Small fabrication shops weld batches of frames and brackets by hand and cannot find enough welders. They need a floor-mounted six-axis robot arm for MIG/MAG welding that works round a pallet-sized fixture for two shifts a day. Their own fitter must be able to service it with common tools.

Torch cables that snag on clamps cause most of their stops today. A power cut must not cost the arm its position. There is no floor space beside it for wire, so the arm carries its own spool. It works in spatter and grinding dust at 0 to 40 °C. Welding current must stay out of its bearings and motors. Controller and welding supply stand apart and are not part of this job.

The arm bolts to existing stands with four M16 on a 322 mm square. Tools need a 62 mm h7 pilot and eight M4 on a 56 mm circle. The torch cable is 28 mm thick. Wire comes on ISO 544 S 300 spools, 20 kg full. ISO 10218-1 applies.

We are a general machine builder. Our mills travel less than 750 mm; longer work waits for one long-bed router.

| Target | Value |
|---|---|
| Payload | 6 kg |
| Tool moment, about wrist bend / tool axis | 10 / 3 N m |
| Reach to wrist centre | 1455 mm |
| Repeatability | ±0.1 mm |
| Speed, joints 1–3 / 4–5 / 6 | 200 / 380 / 560 °/s |
| Travel, foot / tool twist | ±150° / ±170° |
| Welding supply | 330 A at 35 % duty, 280 A at 60 % |
| Mass without spool | 210 kg at most |
| Volume | 400 a year |
| Works cost with motors, feeder, torch | €10,000 |
| Tooling, all own parts | €60,000 |

# The design

**What the shoulder has to hold**

I start with the reach. With the shoulder 160 mm ahead of the turning axis, a lower arm of 620 mm, and a wrist centre 643 mm forward of the elbow and 205 mm above it, the stretched arm gives 160 + 620 + √(643² + 205²) = 1455 mm.

The worst static case is that stretched arm, level, with the full tool. I estimate 14 kg for the lower arm, 27 for the elbow with drives and feeder, 14 for the forearm, and 13 for wrist, torch and payload. Their levers from the shoulder are 0.31, 0.66, 1.06 and 1.40 m, so the sum is 55 kg m, or 540 N m. At the elbow the same pose asks about 170 N m.

Axis 2 gets a 2 kW servo of 9.5 N m and an 81:1 cycloidal reducer, which makes 80:1 as its case turns. After losses that is 600 N m rated and 1500 peak; the reducer is good for 784. Axis 3 gets 1 kW and 80:1: 200 N m rated, 600 peak, through a reducer of 245 and 612. Axis 1 lifts nothing, but it swings roughly 76 kg m² with the arm out. Its 1800 N m peak brings that to 230°/s in about 0.2 s. I use the same 2 kW motor there, which saves a second type.

I consider a lower arm held on both sides of the shoulder. It needs a second bearing and a second line of seats. Cycloidal reducers come with a pair of angular-contact main bearings, so a one-sided arm can hang on the reducer alone. The elbow then brings the forearm back into the plane of the turning axis.

**Leads through the foot**

A motor on the centre of axis 1 would be simplest, but the harness would have to go round the outside. I choose a hollow reducer with the motor beside it: 36.75 × 92/36 = 94:1. A guard tube of 54 mm bore keeps the leads off the gears. Below it the harness hangs in a free loop round the drum. With the tube, 0.95 m is free, so ±168° twists it 177° a metre.

**A 28 mm cable through a turning wrist**

Cables outside the forearm are what the customer complains about, so the torch cable goes through axis 4 and out through the tool flange. That decides the wrist. Motors 5 and 6 could sit behind the elbow and drive through nested tubes, but those would need hollow gears round the cable at both ends. I put both motors crosswise in the forearm's root, with a belt down each prong of a fork. A motor in the wrist itself would add 1.5 kg at the far end and lie in the cable's way.

Axis 4 is a hollow strain wave unit of 58 mm bore, lined by a tube of 50 mm. With the cable in the middle, (50 − 28)/2 = 11 mm remains all round for leads of 7 and 6 mm. Its 400 W motor sits beside the axis; belt and reducer make 60/40 × 50 = 75:1 and 62 N m. Axis 5 has 200 W, 32/20 × 50 = 80:1 and 33 N m. It needs 10 for the tool and about 7 for the wrist.

Axis 6 runs through a 3:1 belt, a 2:1 bevel pair and a spur stage of 80/12, 40:1 in all. The small pinion sets its limit, 12 N m rated and 24 peak, so the controller holds the motor to that. Backlash matters here. The spur stage is cut with 0.12 mm of play at 40 mm radius, and the nozzle's end lies 71 mm off the axis, so the wire would wander 0.21 mm. A split gear takes this out: four springs of 42 N at 31 mm give 5.2 N m, more than the 3 N m a tool may ask.

**Castings on a €60,000 tooling budget**

The six links and the two belt covers are hollow shapes. Pressure dies for all of them would break the tooling budget at 400 a year. Patterns and core boxes for sand casting cost far less, and the shapes follow: draft of 1° or more on most walls, walls mostly of 6 to 10 mm in the links, and cores that leave through openings the arm needs anyway. The base is cast iron, since weight does no harm there. The turret is ductile iron, because it carries both large motors and the stop lugs. Every casting beyond is A356 aluminium, which keeps the shoulder's load down.

The lower arm is about 800 mm long, beyond our mills, so it goes to the long-bed router, where both reducer seats are bored in one set-up. Brackets and lids are laser-cut sheet. Shafts and spur gears are turned, and the gears then hobbed; the bevel pair is bought.

The elbow joint needs care. Six M8 on a 52 mm circle must carry 600 N m by friction. At 45 N m each pulls 28 kN, and 6 × 28 kN × 0.15 × 26 mm gives 655 N m on a dry face. Under bare heads that is about 400 MPa, too much for A356, so a 5 mm steel ring lies under them. Two dowels back up the joint.

**Current, wire and position**

Torch, feeder and wire are live. The torch stands on a 12 mm laminate flange, the feeder is clamped between two laminate plates, and the spool touches only an acetal spindle and nut. The 50 mm² welding lead is strapped outside the conduit, where it cools. The spool stand is a flat plate of 10 mm S355. In 5 mm sheet with a folded edge I estimate 200 MPa at the fold's reliefs at full turning speed and 240 in an emergency stop. The 200 would come back at every fast turn, two shifts a day, and a crack would drop 20 kg. The flat plate needs no reliefs, and twice the thickness cuts the bending stress to a quarter. That is 50 and 60 MPa even with the reliefs' peak left in, where a laser-cut edge stands about 90 without end. The plate weighs 4.4 kg instead of 2.3, and its endurance is still to be tested.

Every joint's motor has a spring-applied brake and a multi-turn encoder. Lithium cells behind a door in the connector plate keep the count, and are changed from outside. The cost aim rules out second encoders on the joints.

**Building and servicing it**

The reducer goes into the turret, the turret onto the base, then motor 1. The lower arm takes reducers 2 and 3 on the bench and is hung on, then motor 2 goes in. The elbow follows with drive 4 inside it, then motor 3. The wrist is built up in the fork before the forearm is screwed to axis 4; motors 5 and 6 go in after that, then torch, conduit, feeder, spool holder and connector plate. Each joint has a pair of 4 mm pin holes that line up in the home pose and restore the zero counts. Belt 4 is checked and tensioned through a hatch. To change it, the fitter must undo the torch cable, two plugs and the leads' clamps on the lid, and draw the lid hub off the guard tube.

**Against the brief**

The model that follows still has the axis 1 stop that bends. It must be changed before the arm is released, and the safety-rated limits on axes 2 and 3, which it still lacks, settled.

- Payload: not shown yet. Axis 2 is tightest, 540 of 600 N m, and the leads on the arm add perhaps 30. That leaves 5 % on estimated masses: the links must be weighed, and axis 2 geared lower if they are heavier. Motor heating and the castings under full acceleration are to be tested.
- Tool moments: met, about 17 of 33 N m on axis 5 and 3 of 12 on axis 6.
- Reach: met, 1455 mm.
- Repeatability: to be tested. With encoders only on the motors, reducer play counts in full.
- Speed: met on motor speed, 230, 430 and 630°/s. Motor 5 then turns at 5730 of its 6000 rpm. The torque left at such speeds is to be tested.
- Travel: met at the joints, ±168° and ±190°. With axes 4 and 6 both at their ends the torch cable is twisted up to 380° in about 0.9 m; its life is to be tested.
- Welding current: the lead carries 275 A in free air against 217 A rms. Inside the guard tube it is not in free air, so its heating, and the torch's, are to be tested. Laminate and acetal insulate the arm; how well they do so under metal dust is to be measured.
- Mass: open until the links are weighed. The budget is 168 kg; my sum by links is nearer 187, of 210 allowed.
- Stand, tool face and spool: met in size, with a 322 mm square, a 62 mm h7 pilot, eight M4 on 56 mm and a 50 mm spindle. The spool stand's endurance is to be tested.
- Volume: sand casting, laser cutting and turning suit 400 a year, but the router's hours for as many lower arms have to be worked out.
- Two shifts a day: the life of reducers, belts and bearings has to be calculated.
- Power cut: the cells keep the count; the brakes' hold is to be tested.
- Service: hex keys do most of it, but the split gear needs a pin spanner and the bearings a press.
- Cost and tooling: not costed; both need quotes before release. Sand castings, shared motor types and single encoders serve them.
- ISO 10218-1: not met yet, because of the axis 1 stop and the limits on axes 2 and 3. The rest of it, dust and temperature: to be tested.

Three weak spots I can't accept. The axis 1 stop block bends in a crash at speed, but ISO 10218-1 wants it to halt the loaded arm at full speed and reach, at least ½ × 76 × 4.0² = 610 J. A stronger block with longer buffers has to be worked out, and may cost some of the 18° of travel we have to spare. Axis 2 has the same small buffers, which meet a cast aluminium lug. The masses and levers above make 54 kg m² about the shoulder, so ½ × 54 × 4.0² = 430 J may arrive there, and I can't show that the lug holds. Axis 3 has no buffers and relies on the controller. Its limits on both axes must be safety-rated, and whether one encoder per motor is enough for that is to be checked.

Weak spots I accept: axes 4 to 6 have no buffers either and rely on the controller. Bending axis 5 also turns axis 6, which the controller must correct.

Others stay open. The elbow joint has only 9 % in hand before its dowels, at an assumed friction; what the dowels bear must be worked out. The torch cable bends to about 88 mm radius at full wrist bend, three times its thickness: its maker must allow that, or axis 5 must bend less. I expect small voids where the turret's pedestal meets its deck and in the near belt cover's rim, so the foundry must add feeders or chills, and the first castings get sectioned there.

design.py (build123d, millimetres) builds the pieces and their assembly, and ends with product, the parts list, where each made piece names the folder of its shop programs. Its other words: bodies: what moves as one, the first standing still; joins: how the copies of a body hold; joints: a tree, each at 0 in the pose drawn; couples: gears, screws, belts and cables; cables: drawn only; order: each copy with the way it comes from, and how far; show: about six seconds of the product at work; stands: false if it is held, hung or bolted down; mounted: what a wall, door or bench holds; yearly: how many are made in a year; spec: the ratings, loads, sizes and flows of such a product; drives: what moves each axis; tools: tool points with their payload. Part 1 of 5:

FILE: design.py
"""Six-axis arc welding robot with a hollow wrist, 6 kg payload, 1455 mm reach.

Each link is built in its own frame as it stands with the lower arm upright and the forearm level:
x along the shoulder axis, -y forward, z up. Round pieces are built about their own z.
"""
import math
from functools import cache
from typing import NamedTuple

from build123d import *


# ---------------------------------------------------------------- Ways of drawing

CUT = Mode.SUBTRACT
# ISO 4762 by size: pitch, clearance hole, head, key
METRIC = {3: (0.5, 3.4, 5.5, 2.5), 4: (0.7, 4.5, 7, 3), 5: (0.8, 5.5, 8.5, 4), 6: (1, 6.6, 10, 5),
          8: (1.25, 9, 13, 6), 10: (1.5, 11, 16, 8), 12: (1.75, 13.5, 18, 10)}
LEAD = 0.8  # lead-in chamfer of every seat
SLIP = 0.02  # a pilot is h7, this much under its H7 seat
PRESS, TIGHT = 0.01, 0.025  # interference of a bearing's seat: on shafts and in small housings, and in large housings
BOND = 0.03  # a shaft is this much under a hub that is bonded on
NIP = 0.3  # gap behind a clamp ring, so that it always bears on the bearing
BACKLASH = 0.06  # of the module, on each wheel
BELT_PITCH, BELT_W, BELT_BACK = 5, 9, 1.7  # HTD 5M
GROOVE_R, GROOVE_DEPTH, GROOVE_FLANK, GROOVE_TIP = 1.56, 2.16, 7, 0.48  # its pulleys, JB/T 7512.2: floor radius, depth, flank angle, tip radius
ZERO_PIN = 4  # the mastering holes of all six joints line up in the home pose, which is the pose as drawn


def across(x, y=0, z=0, way=1):
    """A plane square to x; drawn on with (y, z) when it looks toward +x."""
    return Plane((x, y, z), x_dir=(0, 1, 0), z_dir=(way, 0, 0))


def along(y, x=0, z=0, way=1):
    """A plane square to y; drawn on with (x, z) when it looks forward."""
    return Plane((x, y, z), x_dir=(1, 0, 0), z_dir=(0, -way, 0))


def level(z, x=0, y=0, way=1):
    return Plane((x, y, z), x_dir=(1, 0, 0), z_dir=(0, 0, way))


def point(frame, x=0, y=0, z=0):
    return [round(c, 3) for c in (frame * Pos(x, y, z)).position]


def heading(frame, x=0, y=0, z=0):
    return [round(c, 6) for c in (frame * Pos(x, y, z)).position - frame.position]


def polar(r, angle):
    return r * math.cos(math.radians(angle)), r * math.sin(math.radians(angle))


def ring(d, angles, first=0):
    """Spots on a bolt circle: so many evenly spaced from the first angle, or at the listed angles."""
    if isinstance(angles, int):
        angles = [360 * k / angles for k in range(angles)]
    return [polar(d / 2, first + a) for a in angles]


def corners(u, v):
    return [(u, v), (-u, v), (-u, -v), (u, -v)]


def contour(points):
    """A closed outline through (u, v), or (u, v, radius) where the corner is rounded."""
    spots, runs = [Vector(*p[:2]) for p in points], []
    for k, p in enumerate(points):
        here = spots[k]
        if len(p) == 2:
            runs.append([here])
            continue
        back, on = (spots[k - 1] - here).normalized(), (spots[(k + 1) % len(spots)] - here).normalized()
        half = math.radians(back.get_angle(on)) / 2
        crown = here + (back + on).normalized() * (p[2] / math.sin(half) - p[2])
        runs.append([here + back * p[2] / math.tan(half), crown, here + on * p[2] / math.tan(half)])
    return joined(runs)


def tangents(circles):
    """The outward direction, in degrees, of each straight from one circle (centre, r) to the next."""
    pairs = zip(circles, circles[1:] + circles[:1])
    return [math.degrees(math.atan2((b - a).Y, (b - a).X) - math.acos((ra - rb) / (b - a).length)) for (a, ra), (b, rb) in pairs]


def wrap(stations, grow=0.0):
    """The outline of a band laid anticlockwise round circles (u, v, r) and bends (u, v, 0, radius), grown all round."""
    out, runs = tangents([(Vector(*s[:2]), s[2]) for s in stations]), []
    for k, s in enumerate(stations):
        centre, r, turn = Vector(*s[:2]), s[2], (out[k] - out[k - 1]) % 360
        if len(s) == 4:
            turn, r = (turn, s[3]) if turn < 180 else (turn - 360, -s[3])
            centre -= Vector(*polar(r / math.cos(math.radians(turn / 2)), out[k - 1] + turn / 2))
        runs.append([centre + Vector(*polar(r + grow, out[k - 1] + turn * t)) for t in (0, 0.5, 1)])
    return joined(runs)


def joined(runs):
    """A face bounded by corners and three-point arcs, with straight lines between them."""
    edges = []
    for run, following in zip(runs, runs[1:] + runs[:1]):
        if len(run) == 3:
            edges.append(Edge.make_three_point_arc(*run))
        if (following[0] - run[-1]).length > 1e-6:
            edges.append(Edge.make_line(run[-1], following[0]))
    face = Face(Wire(edges))
    return face if face.normal_at().Z > 0 else -face


def disc(d, u=0, v=0):
    return Face(Wire.make_circle(d / 2, Plane((u, v, 0))))


def oblong(w, h, r, u=0, v=0):
    return contour([(u + a, v + b, r) for a, b in corners(w / 2, h / 2)])


def raised(face, plane, height, mode=Mode.ADD, taper=0):
    """Extrudes an outline from a plane, with draft if asked; a negative height goes behind it."""
    if not taper:
        return extrude(plane * face, abs(height), plane.z_dir * math.copysign(1, height), mode=mode)
    solid = Solid.extrude_taper(face, (0, 0, abs(height)), taper)
    return add(plane * (solid if height > 0 else solid.mirror(Plane.XY)), mode=mode)


def turned(points, plane=Plane.XY, mode=Mode.ADD):
    """Revolves a profile of (radius, height) about the plane's normal."""
    return revolve(plane.location * (Plane.XZ * contour(points)), Axis(plane.origin, plane.z_dir), mode=mode)


def tube(outside, inside, z0, z1, plane=Plane.XY, mode=Mode.ADD):
    return turned([(inside / 2, z0), (outside / 2, z0), (outside / 2, z1), (inside / 2, z1)], plane, mode)


def rim(part, axis, end):
    """The outer edges of the face at one end of a part."""
    return part.faces().sort_by(axis)[end].outer_wire().edges()


def drafted(face, plane, ahead, behind, taper=1.5):
    """A body that narrows both ways from its parting plane."""
    raised(face, plane, ahead, taper=taper)
    raised(face, plane, -behind, taper=taper)


def cast_pad(face, plane, height, taper, edge):
    """A drafted pad whose upper edge is rounded."""
    with BuildPart(mode=Mode.PRIVATE) as pad:
        raised(face, plane, height, taper=taper)
        fillet(rim(pad.part, Axis(plane.origin, plane.z_dir), -1), edge)
    add(pad.part)


def on_edge(face, spots):
    """The points of an outline that lie nearest to the given spots."""
    return [tuple(round(c, 1) for c in face.outer_wire().distance_to_with_closest_points(Vector(*p))[1])[:2] for p in spots]


class Bore(NamedTuple):
    """A machined seat: its mouth, looking out of the metal; diameter, depth and lead-in."""
    mouth: Plane
    d: float
    depth: float
    lead: float = LEAD


class Bolts(NamedTuple):
    """A screwed joint: a place for each screw on the joint face, looking toward its head; thread, length and grip."""
    places: list
    m: int
    length: float
    grip: float

    @property
    def tapped(self):
        return math.ceil(self.length - self.grip + 2 * METRIC[self.m][0])

    @property
    def drilled(self):
        return math.ceil(self.tapped + 2.5 * METRIC[self.m][0])

    def within(self, frame):
        """The same joint in the coordinates of a piece that stands at frame."""
        return self._replace(places=[frame.inverse() * p for p in self.places])

    def offset(self, height):
        return self._replace(places=[p * Pos(0, 0, height) for p in self.places])

    def heads(self, link=Location()):
        return [link * p * Pos(0, 0, self.grip) for p in self.places]

    def threads(self, depth=None):
        return [{"male": False, "d": self.m, "pitch": METRIC[self.m][0], "from": point(p), "to": point(p, z=-(depth or self.tapped))} for p in self.places]


def bolts(face, spots, m, length, grip, way=1):
    """Screws at spots of a face; with way -1 their heads lie behind it."""
    return Bolts([face.location * Pos(u, v) * Rot(90 - 90 * way, 0, 0) for u, v in spots], m, length, grip)


class Gland(NamedTuple):
    """The groove of an O-ring, which is squeezed by a fifth: its middle, the ring's bore and cord, and the groove's width and depth."""
    middle: Location
    d: float
    cord: float
    width: float
    depth: float


def face_gland(seat, d):
    """For a 2 mm cord in the floor of a seat."""
    return Gland(seat.mouth.offset(-seat.depth - 0.6).location, d, 2, 3, 1.6)


def face_groove(gland):
    mean = gland.d + gland.cord
    tube(mean + gland.width, mean - gland.width, -gland.cord / 2, gland.depth, Plane(gland.middle), CUT)


def dowel_holes(frame, circle, d, depth):
    """Two holes across a pilot; the x of each points away from it."""
    return [Bore(Plane(frame * Rot(0, 0, DOWEL_ANGLE + a) * Pos(circle / 2, 0)), d, depth, 0) for a in (0, 180)]


def zero_hole(surface, depth=6):
    """One of a joint's two reamed holes for the mastering gauge; it is drilled from 2 mm outside the surface."""
    return Bore(surface.offset(2), ZERO_PIN, depth + 2, 0)


def radial(frame, r, angle, z=0):
    """A plane that looks outward from a cylinder about the frame's z."""
    return Plane(frame * Rot(0, 0, angle) * across(r, z=z).location)


def bore(*seats):
    for s in seats:
        mouth = [(s.d / 2 + s.lead, 0), (s.d / 2, -s.lead)] if s.lead else [(s.d / 2, 0)]
        turned([(0, 0), *mouth, (s.d / 2, -s.depth), (0, -s.depth)], s.mouth, CUT)


def pin_slot(seat):
    return slot(0, 0, PIN_SLOT, seat.d + PIN_PLAY)


def pin_slots(*seats):
    for seat in seats:
        raised(pin_slot(seat), seat.mouth, -seat.depth, CUT)


def holes(points, places):
    hole = Solid.revolve(Plane.XZ * contour(points), 360, Axis.Z)
    add([place * hole for place in places], mode=CUT)


def tap(joint, through=0):
    """Tapped holes under a joint: blind, with the drill's point, or through a wall."""
    r, core = joint.m / 2, (joint.m - METRIC[joint.m][0]) / 2
    blind = [(r, -joint.tapped), (core, -joint.tapped), (core, -joint.drilled), (0, -joint.drilled - core * math.tan(math.radians(20)))]
    holes([(0, 0), (r, 0), *([(r, -through), (0, -through)] if through else blind)], joint.places)


def port(joint, length):
    """A drilled passage for grease, tapped for its plug."""
    r, core = joint.m / 2, (joint.m - METRIC[joint.m][0]) / 2
    holes([(0, 2), (r, 2), (r, -joint.tapped), (core, -joint.tapped), (core, -length), (0, -length - core * math.tan(math.radians(31)))], joint.places)


def clear(joint, sink=0, sink_d=None, below=0):
    """Clearance holes through the grip, with a counterbore of that depth above it."""
    r, head = METRIC[joint.m][1] / 2, (sink_d or METRIC[joint.m][2] + 2) / 2
    top = [(head, joint.grip), (head, joint.grip + sink)] if sink else []
    holes([(0, -below), (r, -below), (r, joint.grip), *top, (0, joint.grip + sink)], joint.places)


def tooth(module, teeth, shift, backlash):
    """Half an involute tooth of 20 degrees, as (radius, angle from its middle) from root to tip."""
    pitch, pressure = module * teeth / 2, math.radians(20)
    base, root, tip = pitch * math.cos(pressure), pitch + module * (shift - 1.25), pitch + module * (shift + 1)
    half = (module * (math.pi / 2 + 2 * shift * math.tan(pressure)) - backlash) / 2 / pitch + math.tan(pressure) - pressure
    start = max(base, root)
    radii = [root] * (root < base) + [start, 0.6 * start + 0.4 * tip, tip]
    return [(r, math.degrees(half - math.tan(a := math.acos(min(base / r, 1))) + a)) for r in radii]


def gear(module, teeth, shift=0.0):
    """The outline of a spur gear, with a tooth on +x."""
    side, runs = tooth(module, teeth, shift, BACKLASH * module), []
    for k in range(teeth):
        up, down = ([Vector(*polar(r, 360 * k / teeth + way * a)) for r, a in side] for way in (-1, 1))
        runs += [[p] for p in up[:-3]] + [up[-3:], down[:-4:-1]] + [[p] for p in down[:-3]]
    return joined(runs)


def pulley_radius(teeth):
    """Outside radius of an HTD 5M pulley."""
    return round(teeth * BELT_PITCH / math.tau - 0.57, 2)


def groove_side(teeth):
    """One side of the groove on +x: where its flank leaves the floor and meets the tip's round, that round's centre, and its end on the rim."""
    r, flank, into_tooth = pulley_radius(teeth), Vector(*polar(1, GROOVE_FLANK)), Vector(*polar(1, GROOVE_FLANK + 90))
    foot = Vector(r - GROOVE_DEPTH + GROOVE_R, 0) + into_tooth * GROOVE_R
    start = foot + into_tooth * GROOVE_TIP
    rise = flank * (math.sqrt((r - GROOVE_TIP) ** 2 - start.dot(into_tooth) ** 2) - start.dot(flank))
    return foot, foot + rise, start + rise, (start + rise).normalized() * r


def pulley(teeth):
    """The outline of an HTD 5M pulley, with a groove on +x."""
    r, (foot, top, centre, edge), runs = pulley_radius(teeth), groove_side(teeth), []
    tip = [top, centre + (top + edge - centre * 2).normalized() * GROOVE_TIP, edge]
    for k in range(teeth):
        spot = lambda u, v, n=0: Vector(u, v).rotate(Axis.Z, 360 * (k + n) / teeth)
        runs += [[spot(p.X, -p.Y) for p in tip[::-1]], [spot(foot.X, -foot.Y), spot(r - GROOVE_DEPTH, 0), spot(foot.X, foot.Y)], [spot(p.X, p.Y) for p in tip],
                 [spot(edge.X, edge.Y), spot(r, 0, 0.5), spot(edge.X, -edge.Y, 1)]]
    return joined(runs)


# ---------------------------------------------------------------- Axes

SHOULDER_Z, SHOULDER_Y = 442, -160
ARM_LENGTH, ELBOW_RISE, FOREARM_LENGTH = 620, 205, 643
LEAN, RISE, BEND = 22, 32, 88  # the pose: lower arm back from upright, forearm above level, wrist down from straight

ARM = Pos(0, SHOULDER_Y, SHOULDER_Z) * Rot(-LEAN, 0, 0)
ELBOW = ARM * Pos(0, 0, ARM_LENGTH) * Rot(LEAN - RISE, 0, 0)
FOREARM = ELBOW * Pos(0, -FOREARM_LENGTH, ELBOW_RISE)
WRIST = FOREARM * Rot(BEND, 0, 0)
WORLD, FLIP = Location(), Rot(180, 0, 0)

# ---------------------------------------------------------------- Bought drives


class Servo(NamedTuple):
    """An AC servo; stator, brake and length end so far behind the flange's face."""
    side: float
    pilot: float
    circle: float
    screw: int
    flange: float
    stator: float
    brake: float
    length: float
    cap: float
    shaft: float
    reach: float
    key: float


SERVO_130 = Servo(side=130, pilot=110, circle=145, screw=8, flange=12, stator=102, brake=162, length=188, cap=80, shaft=22, reach=40, key=6)
SERVO_80 = Servo(side=80, pilot=70, circle=90, screw=6, flange=8, stator=97, brake=139, length=157, cap=74, shaft=19, reach=35, key=6)
SERVO_400 = Servo(side=60, pilot=50, circle=70, screw=5, flange=7, stator=85, brake=120, length=145, cap=56, shaft=14, reach=31, key=5)
SERVO_200 = SERVO_400._replace(stator=65, brake=100, length=122, shaft=11, key=4)
SERVO_PILOT = {130: 5, 80: 3, 60: 3}  # its height, by frame
TIE_BOLT_HEADS = [level(-SERVO_130.stator, *spot, -1).location for spot in ring(138, 4, 31)]
BRAKE_130_HEADS = [level(-SERVO_130.brake, *spot, -1).location for spot in ring(89, 4, 45)]
BRAKE_80_HEADS = [level(-SERVO_80.brake, *spot, -1).location for spot in ring(86, 4, 31) + ring(86, 4, 59)]
MOTOR_GASKET, MOTOR_GASKET_FREE = 0.5, 0.6  # under motors 1 to 3: as fitted, and before it is squeezed


class Cycloid(NamedTuple):
    """A two-stage cycloidal reducer; nose, front, back and its rear end lie so far behind the carrier's face."""
    carrier: float
    body: float
    flange: float
    nose: float
    front: float
    back: float
    length: float
    seal: float
    module: float
    sun: int

    @property
    def crank(self):
        return self.module * self.sun * (1 + RV_STAGE) / 2


RV_80 = Cycloid(carrier=140, body=160, flange=189, nose=10, front=27, back=50, length=74, seal=152, module=1.5, sun=16)
RV_25 = Cycloid(carrier=94, body=113, flange=133, nose=8, front=16, back=39, length=62, seal=104, module=1, sun=16)
RV_PINS, RV_STAGE, RV_SEAL = 40, 2, 7
RV_PLANET, RV_RING = (3, 15), (28, 48)  # depths of the planets and of the pin ring
DOWEL_LENGTH, DOWEL_ANGLE = 24, 106  # two pins in each carrier's face back up its screws against torque
PIN_SLOT, PIN_PLAY = 1, 0.03  # a pin beside a pilot enters a slot that points at the pilot, so much longer than wide, with play on its flanks
CARRIER_ANGLES = [58, 90, 122, 238, 270, 302]  # screws between the two planets


class Pinion(NamedTuple):
    """An input gear keyed on a servo's shaft; hub and teeth are counted from the motor's flange."""
    servo: Servo
    module: float
    teeth: int
    hub: float
    hub_z: tuple
    teeth_z: tuple
    screw: tuple

    @property
    def bolt(self):
        return bolts(level(self.servo.reach), [(0, 0)], *self.screw, self.teeth_z[1] - self.servo.reach)


# ---------------------------------------------------------------- Base and axis 1

FOOT, FOOT_T, FOOT_CORNER = 374, 20, 24
BASE_BREAK = 0.5  # chamfer on the base's cut edges
ANCHORS, ANCHOR_D, ANCHOR_SPOT, ANCHOR_SINK = corners(161, 161), 18, 30, 2
ANCHOR_SEATS = [Bore(level(FOOT_T, *spot), ANCHOR_SPOT, ANCHOR_SINK, BASE_BREAK) for spot in ANCHORS]
ANCHOR_HOLES = [Bore(seat.mouth.offset(-seat.depth), ANCHOR_D, FOOT_T - seat.depth, BASE_BREAK) for seat in ANCHOR_SEATS]
FOOT_DOWELS = [Bore(level(FOOT_T, 171, y), 12, FOOT_T, BASE_BREAK) for y in (-100, 100)]
FOOT_MOUTHS = [hole._replace(mouth=level(0, hole.mouth.origin.X, hole.mouth.origin.Y, -1)) for hole in ANCHOR_HOLES + FOOT_DOWELS]  # the same holes, from below
DRUM_R, DRUM_H, DRUM_WALL = 180, 203, 7
BASE_DECK, BASE_BOSS, BASE_BOSS_Z, BASE_SEAT_Z = (158, 168), 196, (151, 182), 176
BOX_W, BOX_BACK, BOX_H = 250, 226, 178
WINDOW, WINDOW_Z = (190, 120), 92
CARRIER_1 = 176
BASE_SEAT = Bore(level(BASE_BOSS_Z[1]), CARRIER_1, BASE_BOSS_Z[1] - BASE_SEAT_Z)
TUBE_1, TUBE_1_COLLAR, TUBE_1_Z = (60, 54), (68, 4), (148, 311)
TUBE_1_SEAT = Bore(level(BASE_SEAT_Z), TUBE_1_COLLAR[0] + 0.4, TUBE_1_COLLAR[1] + 0.05, 0.5)
TUBE_1_HOLE = Bore(TUBE_1_SEAT.mouth.offset(-TUBE_1_SEAT.depth), TUBE_1[0] + 0.4, 22, 0)
CARRIER_1_BOLTS = bolts(level(BASE_SEAT_Z), ring(142, 10, 18), 12, 40, 22, -1)
TUBE_1_GLAND = Gland(Pos(0, 0, 187), 58, 1.5, 2, 1)  # seals the guard tube in the carrier
FLARE = 1.5  # mouths of the guard tubes and of the flange
# The harness is tied near the sockets; from there it lies in a free loop round the drum, which takes the twist of axis 1
HARNESS_R, LOOP_R, TIE_ANGLE, TIE_Z, TIE_BAND = 27, 120, 140, 102, (8, 1.5)
TIE_T, TIE_W, TIE_FOOT, TIE_EYE = 3, 30, (13, -13), 11
TIE = Rot(0, 0, TIE_ANGLE) * along(0, LOOP_R, TIE_Z).location
TIE_PAD = Plane(Rot(0, 0, TIE_ANGLE) * Plane((LOOP_R + HARNESS_R + TIE_T + TIE_FOOT[1], 0, BASE_BOSS_Z[0]), x_dir=(-1, 0, 0), z_dir=(0, 0, -1)).location)
TIE_HEIGHT, TIE_EYE_Z = (BASE_BOSS_Z[0] - TIE_Z + way * HARNESS_R for way in (1, -1))
TIE_BOLTS = bolts(TIE_PAD, [(4, -7), (4, 7)], 6, 10, TIE_T)
DRUM_PLUG_Z, BOX_PLUG_X, BOX_PLUG_Y = 42, 123, 150
DRUM_BOLTS = Bolts([*(radial(WORLD, DRUM_R + 0.9, a, DRUM_PLUG_Z).location for a in (0, 180, 270)), across(BOX_PLUG_X, BOX_PLUG_Y, DRUM_PLUG_Z).location], 6, 8, 0)
PLUG_FLAT, PLUG_CUTTER = 12, 50  # the plug in the box seats on a milled flat, with the run-outs of a side cutter
PLUG_SEAT = level(DRUM_PLUG_Z - PLUG_FLAT / 2, BOX_PLUG_X, BOX_PLUG_Y)
ZERO_1_ANGLE = 180
BASE_ZERO = zero_hole(radial(WORLD, DRUM_R - 2, ZERO_1_ANGLE, DRUM_H - 10), 10)
# Every earth lug lies on a spot that is masked from the paint
EARTH_LUG_T, EARTH_BOSS = 1, 16
BASE_LUG = level(BASE_BOSS_Z[0], 60, 116, -1).location * Rot(0, 0, 70)  # earths the base, under its deck
BASE_EARTH_BOLTS = Bolts([BASE_LUG], 6, 8, EARTH_LUG_T)

# Stop of axis 1, behind the drum. Its neck bears the drive's peak torque; a crash at speed bends it, and it is replaced
LUG_W, LUG_Y, LUG_Z, LUG_ROUND = 22, -203, (206, 272), 3
BUFFER, BUFFER_STUD = (20, 10), (6, 8)
STOP_1_T, STOP_1_FOOT, STOP_1_NECK, STOP_1_HEAD = 20, (104, 18), 18, (38, 66)  # foot: length and height; head: from and to
STOP_1_R, STOP_1_ANGLE, STOP_1_RISE = 194, 10.5, 52  # the lug meets a buffer so far from the rear, at this radius and height
STOP_1_PAD, STOP_1_RECESS = level(BOX_H - 3, 0, 195), (STOP_1_FOOT[0] + 0.1, 28, 4)
STOP_1 = STOP_1_PAD.location * along(STOP_1_T / 2).location
STOP_1_BOLTS = Bolts([Rot(0, 0, -way * STOP_1_ANGLE) * across(-way * (LUG_W / 2 + BUFFER[1]), STOP_1_R, STOP_1_PAD.origin.Z + STOP_1_RISE, way).location for way in (1, -1)], *BUFFER_STUD, 0)
STOP_FOOT_BOLTS = bolts(STOP_1_PAD, [(x, 0) for x in (-43, -27, 27, 43)], 8, 35, STOP_1_FOOT[1])

# Connector plate, drawn as seen from inside the base
PLATE_SIZE, PLATE_T, GASKET_T = (236, 160), 4, 1
PLATE_PAD = along(BOX_BACK, z=WINDOW_Z)
PLATE = PLATE_PAD.offset(-GASKET_T - PLATE_T).location
PLATE_BOLTS = bolts(PLATE_PAD, [*corners(107, 71), (0, 71), (0, -71)], 5, 12, PLATE_T + GASKET_T, -1)
# Han 24 B housing for power, Han 10 B for signals: middle, length of the cut-out, spacing of the screws. Their levers need 58 mm of width
POWER, SIGNAL, SOCKET_W, SOCKET_ROWS = ((-33, 36), 112, 130), ((-56, -36), 66, 83), 35, 32
SOCKET_BOLTS = bolts(Plane.XY, [(x + u, y + v) for (x, y), _, span in (POWER, SIGNAL) for u, v in corners(span / 2, SOCKET_ROWS / 2)], 4, 8, 4, -1)
WELD_SOCKET, WELD_AT = (20, 1.5, 31, 24, 15), (26, -42)
GAS_UNION, GAS_AT = (12, 1, 17, 22, 7), (72, -44)
EARTH_AT = (18, -4)
EARTH_BOLTS = bolts(Plane.XY, [EARTH_AT], 6, 16, 1.6, -1)
EARTH_LUG = level(PLATE_T, *EARTH_AT).location
BRANCH_LUG = EARTH_LUG * Pos(0, 0, EARTH_LUG_T) * Rot(0, 0, -45)  # of the lead to the base
# The board's cells face a window in the plate: they are changed from outside, through a door, and no lead is moved
BOARD_SIZE, BOARD_T, BOARD_AT, BOARD_POST = (76, 54), 1.6, Pos(66, 14) * Rot(0, 0, -90), 20
POST_THREAD = 6.5
BOARD_HOLES, BOARD_CORNER, BOARD_PLUG, BOARD_SENSE, CELL_ROWS = corners(34, 23), 2, (-14, -21), 20, (12, -6.5)
POST_BOLTS = bolts(Plane(BOARD_AT).offset(PLATE_T), BOARD_HOLES, 3, PLATE_T, 0)
BOARD = PLATE * BOARD_AT * Pos(0, 0, PLATE_T + BOARD_POST + BOARD_T) * Rot(0, 180, 0)
BOARD_BOLTS = bolts(level(BOARD_T), BOARD_HOLES, 3, 6, BOARD_T, -1)
DOOR_AT, DOOR_WINDOW, DOOR_SIZE, DOOR_T = (69, 14), (42, 62, 8), (60, 88, 8), 3
DOOR = Pos(*DOOR_AT, -GASKET_T - DOOR_T)
DOOR_BOLTS = bolts(level(0, *DOOR_AT), [(0, 37), (0, -37)], 4, 8, DOOR_T + GASKET_T, -1)

RV_100, RV_100_Z, RV_100_RATIO = (200, 250), (184, 196, 221, 246), 36.75  # body and flange; their levels
GEAR_1_TEETH, GEAR_1_Z, GEAR_1_W, GEAR_1_BORE, GEAR_1_RECESS = 92, 257, 16, 74, (106, 7)
PINION_1 = Pinion(SERVO_130, 1.5, 36, 36, (10, 38), (38, 56), (6, 30))
MOTOR_1_ANGLE, MOTOR_1_Z = 115, 312
MOTOR_1_OFFSET = PINION_1.module * (PINION_1.teeth + GEAR_1_TEETH) / 2
MOTOR_1_PAD = Plane(Rot(0, 0, MOTOR_1_ANGLE) * Pos(MOTOR_1_OFFSET, 0, MOTOR_1_Z))
MOTOR_1 = MOTOR_1_PAD.offset(MOTOR_GASKET).location * FLIP * Rot(0, 0, -90)
GEAR_1 = Rot(0, 0, MOTOR_1_ANGLE + 180 / GEAR_1_TEETH) * Pos(0, 0, GEAR_1_Z)
CASE_1_BOLTS = bolts(level(RV_100_Z[2]), ring(233, 10, MOTOR_1_ANGLE + 18), 10, 40, RV_100_Z[2] - RV_100_Z[1], -1)
GEAR_1_BOLTS = bolts(Plane(GEAR_1), ring(90, 6), 5, 16, GEAR_1_W - GEAR_1_RECESS[1])
MOTOR_1_BOLTS = bolts(MOTOR_1_PAD, ring(SERVO_130.circle, 4, 45), SERVO_130.screw, 25, SERVO_130.flange + MOTOR_GASKET)

# ---------------------------------------------------------------- Turret and axis 2

SKIRT_Z, DECK_RIM_Z, DECK_Z, DECK_UNDER = 206, 299, 307, 291
RING_BOSS_R, GEAR_ROOM_R, MOTOR_PAD = 128, 94, 138
CUP_OUTLINE = [(0, 0, 105), (22, -158, 26), (96, -150, 14)]  # circles (y, z, r) about axis 2: cup and pedestal
CUP_HOLLOW = [(0, 0, 96), (66, -76, 26)]
PEDESTAL_POCKET = (128, 86, -28, -108)  # size and middle
CUP_BACK, CUP_FLOOR, CUP_WELL, CUP_ROUND = -103, -40, (194, -55), 3
# The cup's rim is ruled between a curve in front and one behind: (x, z) at top, middle and deck
CUP_RIM = {-270: [(-16, 560), (-27, 420), (8, 270)], -44: [(14, 560), (102, 425), (128, 270)]}
PAD_X, PAD_Y, PAD_Z, PAD_SIZE = 186, (-48, 72), 268, 32
CASE_1_SEAT = Bore(level(RV_100_Z[2], way=-1), RV_100[0], 27)
SEAL_1 = (TUBE_1[0], 75, 8)
SEAL_1_SEAT = Bore(level(DECK_UNDER - 4, way=-1), *SEAL_1[1:])
TUBE_1_EXIT = Bore(level(MOTOR_1_Z + 1), TUBE_1[0] + 2, 22, 0)
MOTOR_1_SEAT = Bore(MOTOR_1_PAD, SERVO_130.pilot, 7)
PINION_1_ROOM = Bore(MOTOR_1_PAD.offset(-MOTOR_1_SEAT.depth), 64, 58, 0)
GREASE_1_BOLTS = bolts(level(DECK_Z), [(74, 30), (-76, -28)], 8, 8, 0)
MOTOR_2_X, CARRIER_2_X = -2, -65
MOTOR_2_PAD = across(MOTOR_2_X, SHOULDER_Y, SHOULDER_Z)
MOTOR_2 = MOTOR_2_PAD.offset(MOTOR_GASKET).location * FLIP
REDUCER_2 = across(CARRIER_2_X, SHOULDER_Y, SHOULDER_Z).location
MOTOR_2_SEAT = Bore(MOTOR_2_PAD, SERVO_130.pilot, 8)
MOTOR_2_WELL = 104
CARRIER_2_SEAT = Bore(across(CARRIER_2_X - 5, SHOULDER_Y, SHOULDER_Z, -1), RV_80.carrier, 5)
PINION_2 = Pinion(SERVO_130, RV_80.module, RV_80.sun, 34, (10, 46), (65, 79), (6, 50))
PINION_2_HOLE = Bore(CARRIER_2_SEAT.mouth.offset(-CARRIER_2_SEAT.depth), 42, 24, 0)
CARRIER_2_BOLTS = bolts(Plane(REDUCER_2), ring(82, CARRIER_ANGLES), 12, 35, 18)
MOTOR_2_BOLTS = bolts(MOTOR_2_PAD, ring(SERVO_130.circle, 4, 45), SERVO_130.screw, 25, SERVO_130.flange + MOTOR_GASKET)
CARRIER_2_GLAND = face_gland(CARRIER_2_SEAT, 129)
CARRIER_2_DOWELS = dowel_holes(REDUCER_2 * FLIP, 112, 10, 13)
KEY_WAY_ANGLE, KEY_WAY_FACE, KEY_WAY_BOSS, KEY_WAY = 102, MOTOR_2_PAD.offset(-2), 18, 54  # a key reaches the case's screws through it
KEY_WAY_BOLTS = bolts(KEY_WAY_FACE, ring(174, [KEY_WAY_ANGLE]), 10, 10, 0)
GREASE_2_BOLTS, GREASE_2_WAY = bolts(along(SHOULDER_Y + CUP_OUTLINE[0][2], -48, SHOULDER_Z, -1), [(0, 0)], 8, 8, -0.5), 86  # inlet
BOND_LUG = level(DECK_Z, 106, -4).location  # earths the turret
JUMPER_LUG = level(DECK_Z, -104, 22).location * Rot(0, 0, -8)  # of the lead to the lower arm
BOND_BOLTS = Bolts([BOND_LUG, JUMPER_LUG], 6, 8, EARTH_LUG_T)
STOP_2_R, STOP_2_X, STOP_2_T, STOP_2_ANGLES = 138, -114, 26, (19, 265.5)  # ears that the arm's lug meets
STOP_2_BOLTS = Bolts([across(STOP_2_X, SHOULDER_Y, SHOULDER_Z).location * Rot(0, 0, a) * Pos(STOP_2_R, 0) * Rot(-90 * way, 0, 0)
                      for a, way in zip(STOP_2_ANGLES, (1, -1))], *BUFFER_STUD, 0)
ZERO_2_ANGLE = 180
TURRET_ZEROS = [zero_hole(radial(WORLD, DRUM_R + 1, ZERO_1_ANGLE, SKIRT_Z + 10), 10),
                zero_hole(radial(REDUCER_2, CUP_OUTLINE[0][2], ZERO_2_ANGLE - LEAN, CUP_BACK + 7 - CARRIER_2_X), 9)]
ANCHOR_PAD = level(MOTOR_1_Z - 2, -128, -18)  # for the conduit's bracket
ANCHOR_T, ANCHOR_W, ANCHOR_FOOT, ANCHOR_RISE, ANCHOR_HEIGHT = 3, 60, (12, -22), 50, 80
ANCHOR_WALL = ANCHOR_PAD.location * across(ANCHOR_FOOT[1], 0, ANCHOR_RISE, -1).location
FITTING = (40, 1.5, 51, 34, 35)  # bulkhead fitting: thread, pitch, body and its length, bore
FITTING_HOLE = FITTING[0] + 0.4
ANCHOR_BOLTS = bolts(ANCHOR_PAD, [(0, -17), (0, 17)], 6, 12, ANCHOR_T)

# Spool holder
# The stand is a flat plate, as the reliefs of a folded edge would crack under a full spool that is swung round two shifts a day
STAND_T, STAND_EDGES, STAND_FOOT = 10, (-74, 92), 248
SPINDLE_Y, SPINDLE_Z = 78, 520
STAND_OUTLINE = [(STAND_EDGES[0], STAND_FOOT, 4), (STAND_EDGES[1], STAND_FOOT, 4), (STAND_EDGES[1], 400, 40), (140, 470, 40), (140, 582, 55), (20, 582, 50), (STAND_EDGES[0], 478, 20)]
STAND_COLLAR = (20, 13, 7)
STAND_BOLTS = bolts(across(PAD_X, z=PAD_Z), [(y, 0) for y in PAD_Y], 12, 35, STAND_T + STAND_COLLAR[2])
SPOOL = across(PAD_X + STAND_T, SPINDLE_Y, SPINDLE_Z).location
GUARD_T, GUARD_HUB, GUARD_BACK, GUARD_R, GUARD_H = 2, 58, 5, (163, 171), 121
GUARD_OPEN, GUARD_LIP, GUARD_CORNER = (-60, 36), 26, 10
# The wire is at welding potential. The spool touches only the acetal spindle and its nut, which turn on the earthed axle and enclose it
SPINDLE_D, SPOOL_W = 50, 103  # for an ISO 544 spool S 300: bore 50.5, 100 to 103 wide
SPINDLE_LENGTH, SPINDLE_FOOT, SPINDLE_THREAD = 110, (76, 11), (40, 2, 19)
SPINDLE_BORE, SPINDLE_GAP = 20, 0.5  # its foot runs so far off the guard
AXLE_FOOT, AXLE_PLAY, AXLE_END, AXLE_STUD, AXLE_FLAT = (60, 6), 0.2, 80, (10, 1.5, 40), 4  # stud: thread, pitch, length
SPINDLE_BOLTS = bolts(level(GUARD_T), ring(46, 3, 90), 6, 12, STAND_T / 2 + GUARD_T, -1)  # sunk halfway into the stand; 5 N m, as they clamp the guard
# The brake: a spring presses the spindle with 104 N between a lining and a washer that is keyed on the axle. That drags 0.7 N m, full or empty,
# and stops a full spool from 15 m/min within 7 cm of wire; the lock nut sets it
BRAKE_LINING, BRAKE_ROOM, BRAKE_Z, BRAKE_WASHER = (36, 20.2, 1.5), 29, AXLE_END + 2, (27, 10.3, 2)
BRAKE_SPRING, BRAKE_FITTED, BRAKE_SEAT, BRAKE_NUT = (2, 16, 27, 6), 20, (20, 10.5, 2), (16, 8.4, 11.4)  # wire, outside, free length, coils: 14.9 N/mm
BRAKE = SPOOL * Pos(0, 0, BRAKE_Z + BRAKE_WASHER[2])
NUT_D, NUT_H, NUT_LOBES, NUT_SCALLOP, NUT_RECESS, NUT_RECESS_Z, NUT_FLANGE = 72, 24, 8, 5, 44, 21, 6
NUT_GROOVE, CAP_BARB = (NUT_RECESS + 1.2, 1.5), 0.4  # the cap snaps into it

# ---------------------------------------------------------------- Lower arm and axis 3

# Outline (y, z): shoulder, hollows of the back, elbow, hollow under the elbow, bowed front
ARM_OUTLINE = [(0, 0, 106), (6, 140, 0, 130), (16, 380, 0, 900), (0, ARM_LENGTH, 75), (-66, 500, 0, 400), (-140, 170, 0, 550)]
ARM_INNER, ARM_PARTING, ARM_OUTER, ARM_WALL, ARM_ROUND = -126, -133, (-212, -194), 7, 20
CARRIER_3_X = -56
ARM_SEAT_2 = Bore(across(CARRIER_2_X - RV_80.back), RV_80.body, RV_80.length - RV_80.back + 2)
ARM_SEAT_3 = Bore(across(CARRIER_3_X - RV_25.back, z=ARM_LENGTH), RV_25.body, RV_25.length - RV_25.back + 2)
CASE_2, CASE_3 = across(CARRIER_2_X).location, across(CARRIER_3_X, z=ARM_LENGTH).location
ARM_BOSS_2, ARM_BOSS_3, ARM_GATE = 101, 73, (26, 18)
CAP_2, CAP_3 = (120, 12), (90, 10)  # sealing caps behind the reducers
CAP_2_SEAT = Bore(ARM_SEAT_2.mouth.offset(-ARM_SEAT_2.depth), *CAP_2)
CAP_3_SEAT = Bore(ARM_SEAT_3.mouth.offset(-ARM_SEAT_3.depth), *CAP_3)
CASE_2_BOLTS = bolts(ARM_SEAT_2.mouth, ring(174, 16, 11.25), 8, 40, RV_80.back - RV_80.front)
CASE_3_BOLTS = bolts(ARM_SEAT_3.mouth, ring(123, 16, 11.25), 5, 35, RV_25.back - RV_25.front)
# Grease outlets behind the reducers: that of axis 2 in a dimple of the arm's front, that of axis 3 in its back
OUTLET_BOLTS = Bolts([along(y, cap.mouth.origin.X - 1.5, cap.mouth.origin.Z, way).location for cap, y, way in ((CAP_2_SEAT, -107, 1), (CAP_3_SEAT, 75, -1))], 6, 6, -3.5)
OUTLET_WAY, OUTLET_DIMPLE = (35, 26), 14
ARM_BUTTONS = [(-89, 81), (-42, 536)]  # tooling pads on the inner face
ARM_LUG, ARM_LUG_X = [(-72, 104, 3), (-44, 118, 3), (-52, 142, 3), (-86, 125, 3)], -106
ARM_BLOCK, ARM_BLOCK_X = [(-20, 502, 10), (18, 498, 12), (24, 545, 6), (-20, 545, 6)], -65  # under the elbow's lug
ARM_BLEND, ARM_BLEND_X = [(-33, 489, 20), (27, 485, 22), (38, 572, 16), (-33, 572, 16)], -96
ZERO_3 = (5, -83)  # one pin goes through the elbow's lug into the block
ARM_ZEROS = [zero_hole(radial(ARM_SEAT_2.mouth.location, ARM_BOSS_2, ZERO_2_ANGLE, -5)), zero_hole(Plane(ARM.inverse() * ELBOW * across(ARM_BLOCK_X, *ZERO_3).location), 8)]
ARM_MARK, ARM_MARK_ANGLE, ARM_MARK_X = [(-12, 64), (12, 64), (9, 94, 3), (-9, 94, 3)], 38, -100
ARM_SLOPE = (ARM_OUTER[1] - ARM_OUTER[0]) / ARM_LENGTH
# Vents of the core; the arm is screwed to its fixture through them, and they are plugged afterwards
ARM_PLUG_BOLTS = Bolts([across(x, way * y, z, -1).location for x, y, z in zip(ARM_OUTER, (40, 26), (0, ARM_LENGTH)) for way in (1, -1)], 10, 8, 0)
CONDUIT_D, CLAMP_X, CLAMP_SPOTS = 42.5, (-209, -200), [(-42, 168), (-10, 468)]  # NW 36
CLAMP_SIZE, WELD_LEAD_D, CLAMP_CLIP = (72, 30, 48), 14, (10, 56)
CLAMPS = [across(x, *spot, -1).location for x, spot in zip(CLAMP_X, CLAMP_SPOTS)]
CLAMP_BOLTS = Bolts([c * Pos(u, 0) for c in CLAMPS for u in (-29, 29)], 6, 50, 41)
ARM_LUG_SEAT = across(ARM_OUTER[0] - 1, 26, 56, -1).location * Rot(0, 0, -80)  # earths the lower arm
ARM_EARTH_BOLTS = Bolts([ARM_LUG_SEAT], 6, 12, EARTH_LUG_T)
# Under the shoulder the conduit hangs through these stations (x, y, z, dx, dy, dz). The welding lead is strapped behind it
SHOULDER_WAY = [(-242, -24, 334, -0.8, -0.3, -1), (-265, -58, 280, -0.1, -0.9, -0.8), (-260, -136, 261, 0.05, -1, 0.3), (-256, -202, 326, 0, -0.3, 1)]
STRAPPED, BEHIND, EARTH_D = (CONDUIT_D + WELD_LEAD_D) / 2 + 1, (-0.7, 0.7, 0), 4
JUMPER_OFF = (WELD_LEAD_D + EARTH_D) / 2
JUMPER_TIES = [Plane(s[:3], Vector(BEHIND).project_to_plane(Plane((0, 0, 0), z_dir=s[3:])), s[3:]).location * Pos(STRAPPED + JUMPER_OFF, 0) for s in SHOULDER_WAY[1:]]

MOTOR_3_X = 8
MOTOR_3_PAD = across(MOTOR_3_X)
MOTOR_3 = MOTOR_3_PAD.offset(MOTOR_GASKET).location * FLIP
REDUCER_3 = across(CARRIER_3_X).location
MOTOR_3_SEAT = Bore(MOTOR_3_PAD, SERVO_80.pilot, 43)
PINION_3 = Pinion(SERVO_80, RV_25.module, RV_25.sun, 30, (8, 46), (66, 80), (5, 55))
PINION_3_HOLE = Bore(MOTOR_3_PAD.offset(-MOTOR_3_SEAT.depth), 34, 22, 0)
CLAMP_RING, CLAMP_RING_D, CLAMP_RING_T = PINION_3_HOLE.mouth.location, MOTOR_3_SEAT.d - 1, 5
CARRIER_3_BOLTS = bolts(Plane(REDUCER_3), ring(52, CARRIER_ANGLES), 8, 40, MOTOR_3_X - MOTOR_3_SEAT.depth + CLAMP_RING_T - CARRIER_3_X)  # 45 N m, on a dry joint face
CARRIER_3_DOWELS = dowel_holes(REDUCER_3 * FLIP, 72, 8, 13)
MOTOR_3_BOLTS = bolts(MOTOR_3_PAD, ring(SERVO_80.circle, 4, 45), SERVO_80.screw, 20, SERVO_80.flange + MOTOR_GASKET)

# ---------------------------------------------------------------- Elbow and axis 4

ELBOW_FRONT, ELBOW_BACK, ELBOW_WALL, ELBOW_FLOOR = -208, 0, 6, 91
MOTOR_4_SPOT, MOTOR_4_Y = (93, 143), -148
# Section of the gear housing (x, z): motor lobe, crown over axis 4, lower corner, keel
ELBOW_SECTION = [(*MOTOR_4_SPOT, 50), (0, ELBOW_RISE, 92), (-42, 113, 20), (0, ELBOW_FLOOR, 0, 300)]
LEG_X, LEG_R, LEG_CREASE, SADDLE_Z, SADDLE_BACK = (-62, 50), 74, 116, 88, 56
LEG_SECTION, ELBOW_ROUND = [(LEG_X[0], 108, 0, 30), (LEG_X[0], -100, 0, 5), (LEG_X[1], -100, 0, 5), (LEG_X[1], ELBOW_FLOOR + 1, 0, 12)], 5
MOTOR_3_POCKET = [(0, 0, 62), (-24, 48, 28)]
WING_X, WING_SIZE, WING_AT = -118, (112, 146), (-156, 167)
WING_PAD = across(WING_X - 2, *WING_AT, -1)
WING_WINDOW, WING_LID, WING_LID_T, WING_FITTING = (62, 100), (86, 122), 3, (0, 19)
WING_BOLTS = bolts(WING_PAD, corners(35, 53), 5, 12, WING_LID_T)
ELBOW_MARK = [(-10, -68), (-4, -90, 7), (16, -90, 7), (24, -64)]
ELBOW_MARK_X, ZERO_4_ANGLE = (LEG_X[0] + 1, 14), 90
ELBOW_ZEROS = [zero_hole(across(sum(ELBOW_MARK_X), *ZERO_3), ELBOW_MARK_X[1] + 1),
               zero_hole(radial(along(ELBOW_FRONT + 12, z=ELBOW_RISE).location, ELBOW_SECTION[1][2], ZERO_4_ANGLE))]
CARRIER_3_SEAT = Bore(across(LEG_X[0], way=-1), RV_25.carrier, CARRIER_3_X - LEG_X[0])
CARRIER_3_GLAND = face_gland(CARRIER_3_SEAT, 85)
GREASE_3_BOLTS, GREASE_3_WAY = bolts(along(LEG_R, -5, way=-1), [(0, 0)], 6, 6, -0.5), 42  # inlet
SLOT_X, SLOT_W, SLOT_ENDS = -6, 24, [(-98, 16), (-142, 62)]
SLEEVE_3_D, SLEEVE_3_TIE, SLEEVE_TIE = 30, (40, -112, -44, 1, 0.6, -0.7), (4.8, 1.2)  # round motor 3's leads; its tie's place and way; a tie's band

REDUCER_4_Y = -251  # output face
REDUCER_4 = along(REDUCER_4_Y, z=ELBOW_RISE).location
WAVE_4, WAVE_4_FLANGE, WAVE_4_INPUT, WAVE_RATIO = 136, (160, 49, 57), (70, 58, 84), 50
REDUCER_4_SEAT = Bore(along(ELBOW_FRONT - 2, z=ELBOW_RISE), WAVE_4_FLANGE[0], REDUCER_4_Y + WAVE_4_FLANGE[2] - ELBOW_FRONT + 2)
SEAL_4 = (WAVE_4_INPUT[0], 90, 10)
SEAL_4_SEAT = Bore(REDUCER_4_SEAT.mouth.offset(-REDUCER_4_SEAT.depth), *SEAL_4[1:])
CASE_4_BOLTS = bolts(SEAL_4_SEAT.mouth, ring(149, 12, 15), 5, 16, WAVE_4_FLANGE[2] - WAVE_4_FLANGE[1])
BELT_Z = (13, 24)  # faces of a pulley's teeth, from its motor's flange
PULLEYS_4, PULLEYS_5, PULLEYS_6 = (40, 60), (20, 32), (16, 48)  # teeth
MOTOR_4_TURN = math.degrees(math.atan2(ELBOW_RISE - MOTOR_4_SPOT[1], -MOTOR_4_SPOT[0]))
MOTOR_4_SPAN = math.dist(MOTOR_4_SPOT, (0, ELBOW_RISE))
MOTOR_4 = along(MOTOR_4_Y, *MOTOR_4_SPOT).location * Rot(0, 0, MOTOR_4_TURN)
ENCODER_4 = MOTOR_4 * Rot(0, 0, -90)
MOTOR_PLATE_T, MOTOR_PLATE_SLOT = 5, 4
SMALL_MOTOR_BOLTS = bolts(Plane.XY, ring(SERVO_400.circle, 4, 45), SERVO_400.screw, 12, SERVO_400.flange, -1)

PLATE_4_EARS, PLATE_4_BOSS = [(8, 45), (38, 50), (38, -49)], 14  # on three faced bosses of the front wall
PLATE_4_BOLTS = bolts(Plane(MOTOR_4).offset(MOTOR_PLATE_T), PLATE_4_EARS, 6, 16, MOTOR_PLATE_T, -1)
# The ring round reducer 4's seat carries the forearm. It runs into the housing's crown, and takes in the upper boss of the motor plate
RING_4, RING_4_T = [(0, ELBOW_RISE, 88), (PLATE_4_BOLTS.places[2].position.X, ELBOW_RISE, 14)], 32
SLEEVE_Y, SLEEVE_HUB = MOTOR_4_Y - BELT_Z[1], (76, 17)
SLEEVE = along(SLEEVE_Y, z=ELBOW_RISE, way=-1).location
SLEEVE_W, SLEEVE_GRIP = BELT_Z[1] - BELT_Z[0], REDUCER_4_Y + WAVE_4_INPUT[2] - SLEEVE_Y
SLEEVE_BOLTS = bolts(level(SLEEVE_GRIP), ring(64, 6), 3, 20, SLEEVE_HUB[1] - SLEEVE_GRIP)
LID_T, TUBE_4, TUBE_4_FRONT = 4, (55, 50), -262
LID_PAD = along(ELBOW_BACK)
LID_BOLTS = bolts(LID_PAD, on_edge(wrap(ELBOW_SECTION, -8), [(16, 86), (-58, 104), (-85, 180), (-64, 270), (10, 297), (78, 258)]), 5, 16, LID_T, -1)
LID = along(ELBOW_BACK + LID_T).location
HUB = LID * Pos(0, ELBOW_RISE)
HUB_FLANGE, HUB_NECK, HUB_LENGTH = (96, 8), 76, 24
HUB_BOLTS = bolts(Plane(HUB), ring(87, 4), 4, 12, HUB_FLANGE[1], -1)
HUB_WALL = (HUB_FLANGE[0] - TUBE_4[0]) / 2
TUBE_4_SET = Bolts([radial(HUB, HUB_FLANGE[0] / 2, a, -HUB_FLANGE[1] / 2).location for a in (60, 120)], 4, 20, 20 - HUB_WALL)
HATCH_SIDE, HATCH_LAP, HATCH_T = [(23, 116, 0, 8), (79, 60, 0, 8), (220, 60, 0, 8), (123, 278, 0, 8), (23, 128, 0, 8)], 12, 2  # the motor's side of the lid
HATCH_SPOTS, HATCH_EAR = [(17, 121), (50, 179), (80, 224), (127, 120)], 5.5
HATCH = LID * Pos(0, 0, -HATCH_T)
HATCH_BOLTS = bolts(Plane(LID), HATCH_SPOTS, 4, 6, HATCH_T, -1)
LID_WAY, GROMMET = (-7, 113), (24, 16)  # for the feeder's lead and the gas hose
# The wrist's leads unplug at two sockets, M20 for power and M16 for signals, so that neither plug fits the other's: (x, z) and the way its leads leave
WRIST_SOCKETS, WRIST_SOCKET_SIZES, PLUG_OUTLET = [(-55, 163, 118), (-4, 142, 130)], [(20, 1.5, 26, 30, 15), (16, 1.5, 22, 30, 11)], (18, 20, 19)  # outlet: d, reach, height
TWIN_CLAMP, TWIN_SPAN, WRIST_LEAD_D = (28, 12, 12), 16, (7, 6)  # grips the power and the encoder lead of one wrist motor
LID_CLAMP_ANGLE, LID_CLAMP_R = 160, 68  # two clamps, one on the other, hold the four leads behind axis 4
LID_CLAMP = HUB * Rot(0, 0, LID_CLAMP_ANGLE) * Pos(LID_CLAMP_R, 0) * FLIP
LID_CLAMP_BOLTS = Bolts([LID_CLAMP], 4, 30, 2 * TWIN_CLAMP[2])

# Wire feeder on its shelf
SHELF_T, SHELF_BEND, SHELF_X, SHELF_Y, SHELF_RETURN = 5, 7.5, (-60, 52), (10, 288), (70, 280, 28)
SHELF_BOLTS = bolts(level(SADDLE_Z, 0, 32), corners(30, 12), 6, 16, SHELF_T)  # a driver comes down between the sockets
# The feeder is at welding potential. Its foot and a steel backing plate clamp the shelf between two laminate plates, and its screws pass the slots in bushes
# that bear no load. At 10 N m each screw draws 6 kN, which the backing plate spreads to 13 MPa or less
FEEDER_FOOT, FEEDER_AT, FEEDER_PAD, FEEDER_BUSH, FEEDER_WASHER, BACKING_T = (44, 130), (-2, 170), (64, 150, 5), (12, 8.4, 14), (16, 8.4, 1.6), 5  # bush: d, bore, length
FEEDER_BOLTS = bolts(level(SADDLE_Z + SHELF_T + FEEDER_PAD[2], *FEEDER_AT), [(0, -45), (0, 45)], 8, 35, 2 * FEEDER_PAD[2] + SHELF_T + BACKING_T + FEEDER_WASHER[2], -1)
FEEDER_PLATE, BUSH_HOLE = level(SADDLE_Z + SHELF_T, *FEEDER_AT).location, FEEDER_BUSH[0] + 0.5
UNDER_PLATE = FEEDER_PLATE * Pos(0, 0, -SHELF_T - FEEDER_PAD[2])
BACKING = UNDER_PLATE * Pos(0, 0, -BACKING_T)
FEEDER_SLOT, FEEDER_X, FEEDER_NOSE = 20, (-22, 26), 60
FEEDER_OUTLINE = [(96, 104, 6), (240, 104, 30), (268, 160, 20), (280, 212, 10), (212, 240, 16), (150, 236, 16), (96, 222, 10)]
FEEDER_ROLLS, FEEDER_BOSS = [(166, 174, 18), (238, 179, 18)], (125, 135, 18)
FEEDER_INLET, FEEDER_STUD = along(276, 14, ELBOW_RISE - 6, -1).location, across(-34, 86, ELBOW_RISE, -1).location
FEEDER_HANDLE, FEEDER_MOTOR = level(222, FEEDER_X[1] + 6, 246).location * Rot(-8, 0, 0), across(FEEDER_X[0], 200, 160, -1).location

# ---------------------------------------------------------------- Forearm and axis 5

# Outline of prongs and covers (y, z): nose, hollow underside, two rear corners, brow
PRONG_OUTLINE = [(0, 0, 59), (215, -14, 0, 1200), (388, 38, 33), (371, 72, 50), (165, 118, 0, 520)]
PRONG_X, FORK_GAP, FORK_NECK, FORK_WALL, PRONG_RIM, PRONG_ROUND, NOSE_X = 92, 66, 44, 6, 10, 8, 78
COLLAR_R, COLLAR_Y, COLLAR_FLOOR = 82, (378, 431), REDUCER_4_Y + FOREARM_LENGTH
BRIDGE_FRONT, BRIDGE_Z = 226, 30
WEB_T, WEB = 8, [(268, 6), (296, -8, 40), (335, -37, 60), (COLLAR_Y[0] + 4, -31), (COLLAR_Y[0] + 4, 20), (268, 20)]
ROOT_SEAT = Bore(along(COLLAR_FLOOR + 7, way=-1), WAVE_4, 7)
ROOT_HOLE = Bore(along(COLLAR_FLOOR, way=-1), 58, COLLAR_FLOOR - COLLAR_Y[0], 0)
ROOT_LOW, ROOT_HIGH = ring(126, [200, *(225 + 11.25 * k for k in range(9)), 340]), ring(126, [60, 80, 100, 120])
ROOT_BOLTS = bolts(along(COLLAR_FLOOR), ROOT_LOW + ROOT_HIGH, 5, 25, COLLAR_FLOOR - COLLAR_Y[0])
ACCESS_D, LEAD_WAY_D, LEAD_WAYS = 10, 20, {1: (318, 19), -1: (290, 17)}
TORCH_SLEEVE_D, TORCH_TIE_Y = 38, 234
COVER_H, COVER_FLANGE, COVER_WALL, COVER_NOTCH = 21, 7, 4, 9
COVER_SPOTS = on_edge(wrap(PRONG_OUTLINE, -PRONG_RIM / 2), [(-46, -34), (58, -46), (162, -24), (283, -7), (392, 4), (420, 66), (337, 124), (227, 114), (128, 100), (26, 68)])
COVER_BOLTS = {side: bolts(across(side * PRONG_X), COVER_SPOTS, 4, 16, COVER_FLANGE - 1, side) for side in (1, -1)}

MOTOR_5_SPOT, MOTOR_6_SPOT, WRIST_MOTOR_X = (338, 70), (271, 70), 74
COVERS = {side: across(side * PRONG_X, way=side).location for side in (1, -1)}
MOTOR_5 = across(-WRIST_MOTOR_X, *MOTOR_5_SPOT).location * Rot(0, 180, 0)
MOTOR_6 = across(WRIST_MOTOR_X, *MOTOR_6_SPOT).location
# Each wrist motor's angled plugs point at its grommet in the opposite prong. A clamp on a lug between them holds the leads 17 mm off that prong's belt
WRIST_ENCODERS, PLUG_RISE = {1: MOTOR_5 * Rot(0, 0, 20), -1: MOTOR_6 * Rot(0, 0, 20)}, 19
POCKET_CLAMPS = {side: frame * level(TWIN_CLAMP[2] / 2 - SERVO_200.length - PLUG_RISE, 0, -21, -1).location for side, frame in WRIST_ENCODERS.items()}
POCKET_CLAMP_BOLTS, POCKET_LUG_T = Bolts(list(POCKET_CLAMPS.values()), 4, 20, TWIN_CLAMP[2]), 9
WRIST_PLATE_EARS, WRIST_PLATE_BOSS = [(-24, -44), (24, -44), (42, 18)], 13  # on three faced bosses
PLATE_5_BOLTS, PLATE_6_BOLTS = (bolts(Plane(m), WRIST_PLATE_EARS, 4, 12, MOTOR_PLATE_T) for m in (MOTOR_5, MOTOR_6))
WAVE_5, WAVE_5_BODY, WAVE_5_FLANGE, WAVE_5_X, WAVE_5_SHAFT = 66, 74, (90, 27, 34), -48, (10, 57)
REDUCER_5 = across(WAVE_5_X).location
REDUCER_5_RECESS = Bore(across(-NOSE_X, way=-1), WAVE_5_FLANGE[0] + 2, NOSE_X + WAVE_5_X - WAVE_5_FLANGE[1], 0)
REDUCER_5_SEAT = Bore(REDUCER_5_RECESS.mouth.offset(-REDUCER_5_RECESS.depth), WAVE_5_BODY, 9, 0.5)
CASE_5_BOLTS = bolts(REDUCER_5_SEAT.mouth, ring(82, 8, 22.5), 4, 14, WAVE_5_FLANGE[2] - WAVE_5_FLANGE[1])
# A 6815 is pressed on the trunnion up to its shoulder. Its outer ring floats in the near prong (H7), as reducer 5 locates the wrist along its axis
BEARING_5, BEARING_5_FLOAT = (75, 95, 10), 0.5
PIVOT_BEARING = across(NOSE_X - BEARING_5[2]).location
BEARING_5_SEAT = Bore(across(NOSE_X), BEARING_5[1], BEARING_5[2] + BEARING_5_FLOAT, 0.5)
BEARING_5_LIP = Bore(BEARING_5_SEAT.mouth.offset(-BEARING_5_SEAT.depth), 88, NOSE_X - BEARING_5_SEAT.depth - FORK_GAP, 0)
PULLEY_HUB, PULLEY_NOSE, PULLEY_BORE = (24, 31), (16, 9), 10
PULLEY_KEY, KEY_SEAT, KEY_TOP = (3, 8), 3.2, 6.4  # DIN 6885 A 3 x 3 x 8; the keyways' floors in shaft and hub, from the axis
PULLEY_5 = across(-WRIST_MOTOR_X, way=-1).location
PULLEY_6 = across(WRIST_MOTOR_X).location
PULLEY_6_HUB, PULLEY_6_RECESS = 36, (28, 22)  # it reaches over the trunnion's nose
PULLEY_5_SET, PULLEY_6_SET = (Bolts([across(hub / 2, 0, 27.5).location], 4, length, KEY_SEAT + PULLEY_KEY[0] + length - hub / 2) for hub, length in ((PULLEY_HUB[0], 6), (PULLEY_6_HUB, 12)))
ZERO_5_ANGLE = 120
FOREARM_ZEROS = [*(zero_hole(radial(along(COLLAR_Y[1] - 6).location, COLLAR_R, ZERO_4_ANGLE + a)) for a in (0, 180)),
                 zero_hole(radial(across(-NOSE_X).location, PRONG_OUTLINE[0][2], ZERO_5_ANGLE))]

# ---------------------------------------------------------------- Wrist and axis 6

CHEEK_OUT, CHEEK_FAR, CHEEK_NEAR = 64, -34, 22
CHEEK_RADII = [(-70, 48), (-42, 48), (-30, 44), (20, 36), (54, 46), (70, 46)]  # (x, r) round axis 5
WRIST_R, WRIST_DRUM, WRIST_BOSS = 70, (-72, -120), 13
OUTPUT_5_RECESS = Bore(across(-CHEEK_OUT, way=-1), WAVE_5_BODY + 3, 6, 0)
OUTPUT_5_SEAT = Bore(OUTPUT_5_RECESS.mouth.offset(-OUTPUT_5_RECESS.depth), WAVE_5, CHEEK_OUT + WAVE_5_X - OUTPUT_5_RECESS.depth)
DISC_D, DISC_X, DISC_SPIGOT, DISC_T = 68, -38, (60, 5.5), 7.5
DISC_SEAT = Bore(across(CHEEK_FAR + 1.5), DISC_SPIGOT[0] + 0.4, CHEEK_FAR + 1.5 - DISC_X, 0)
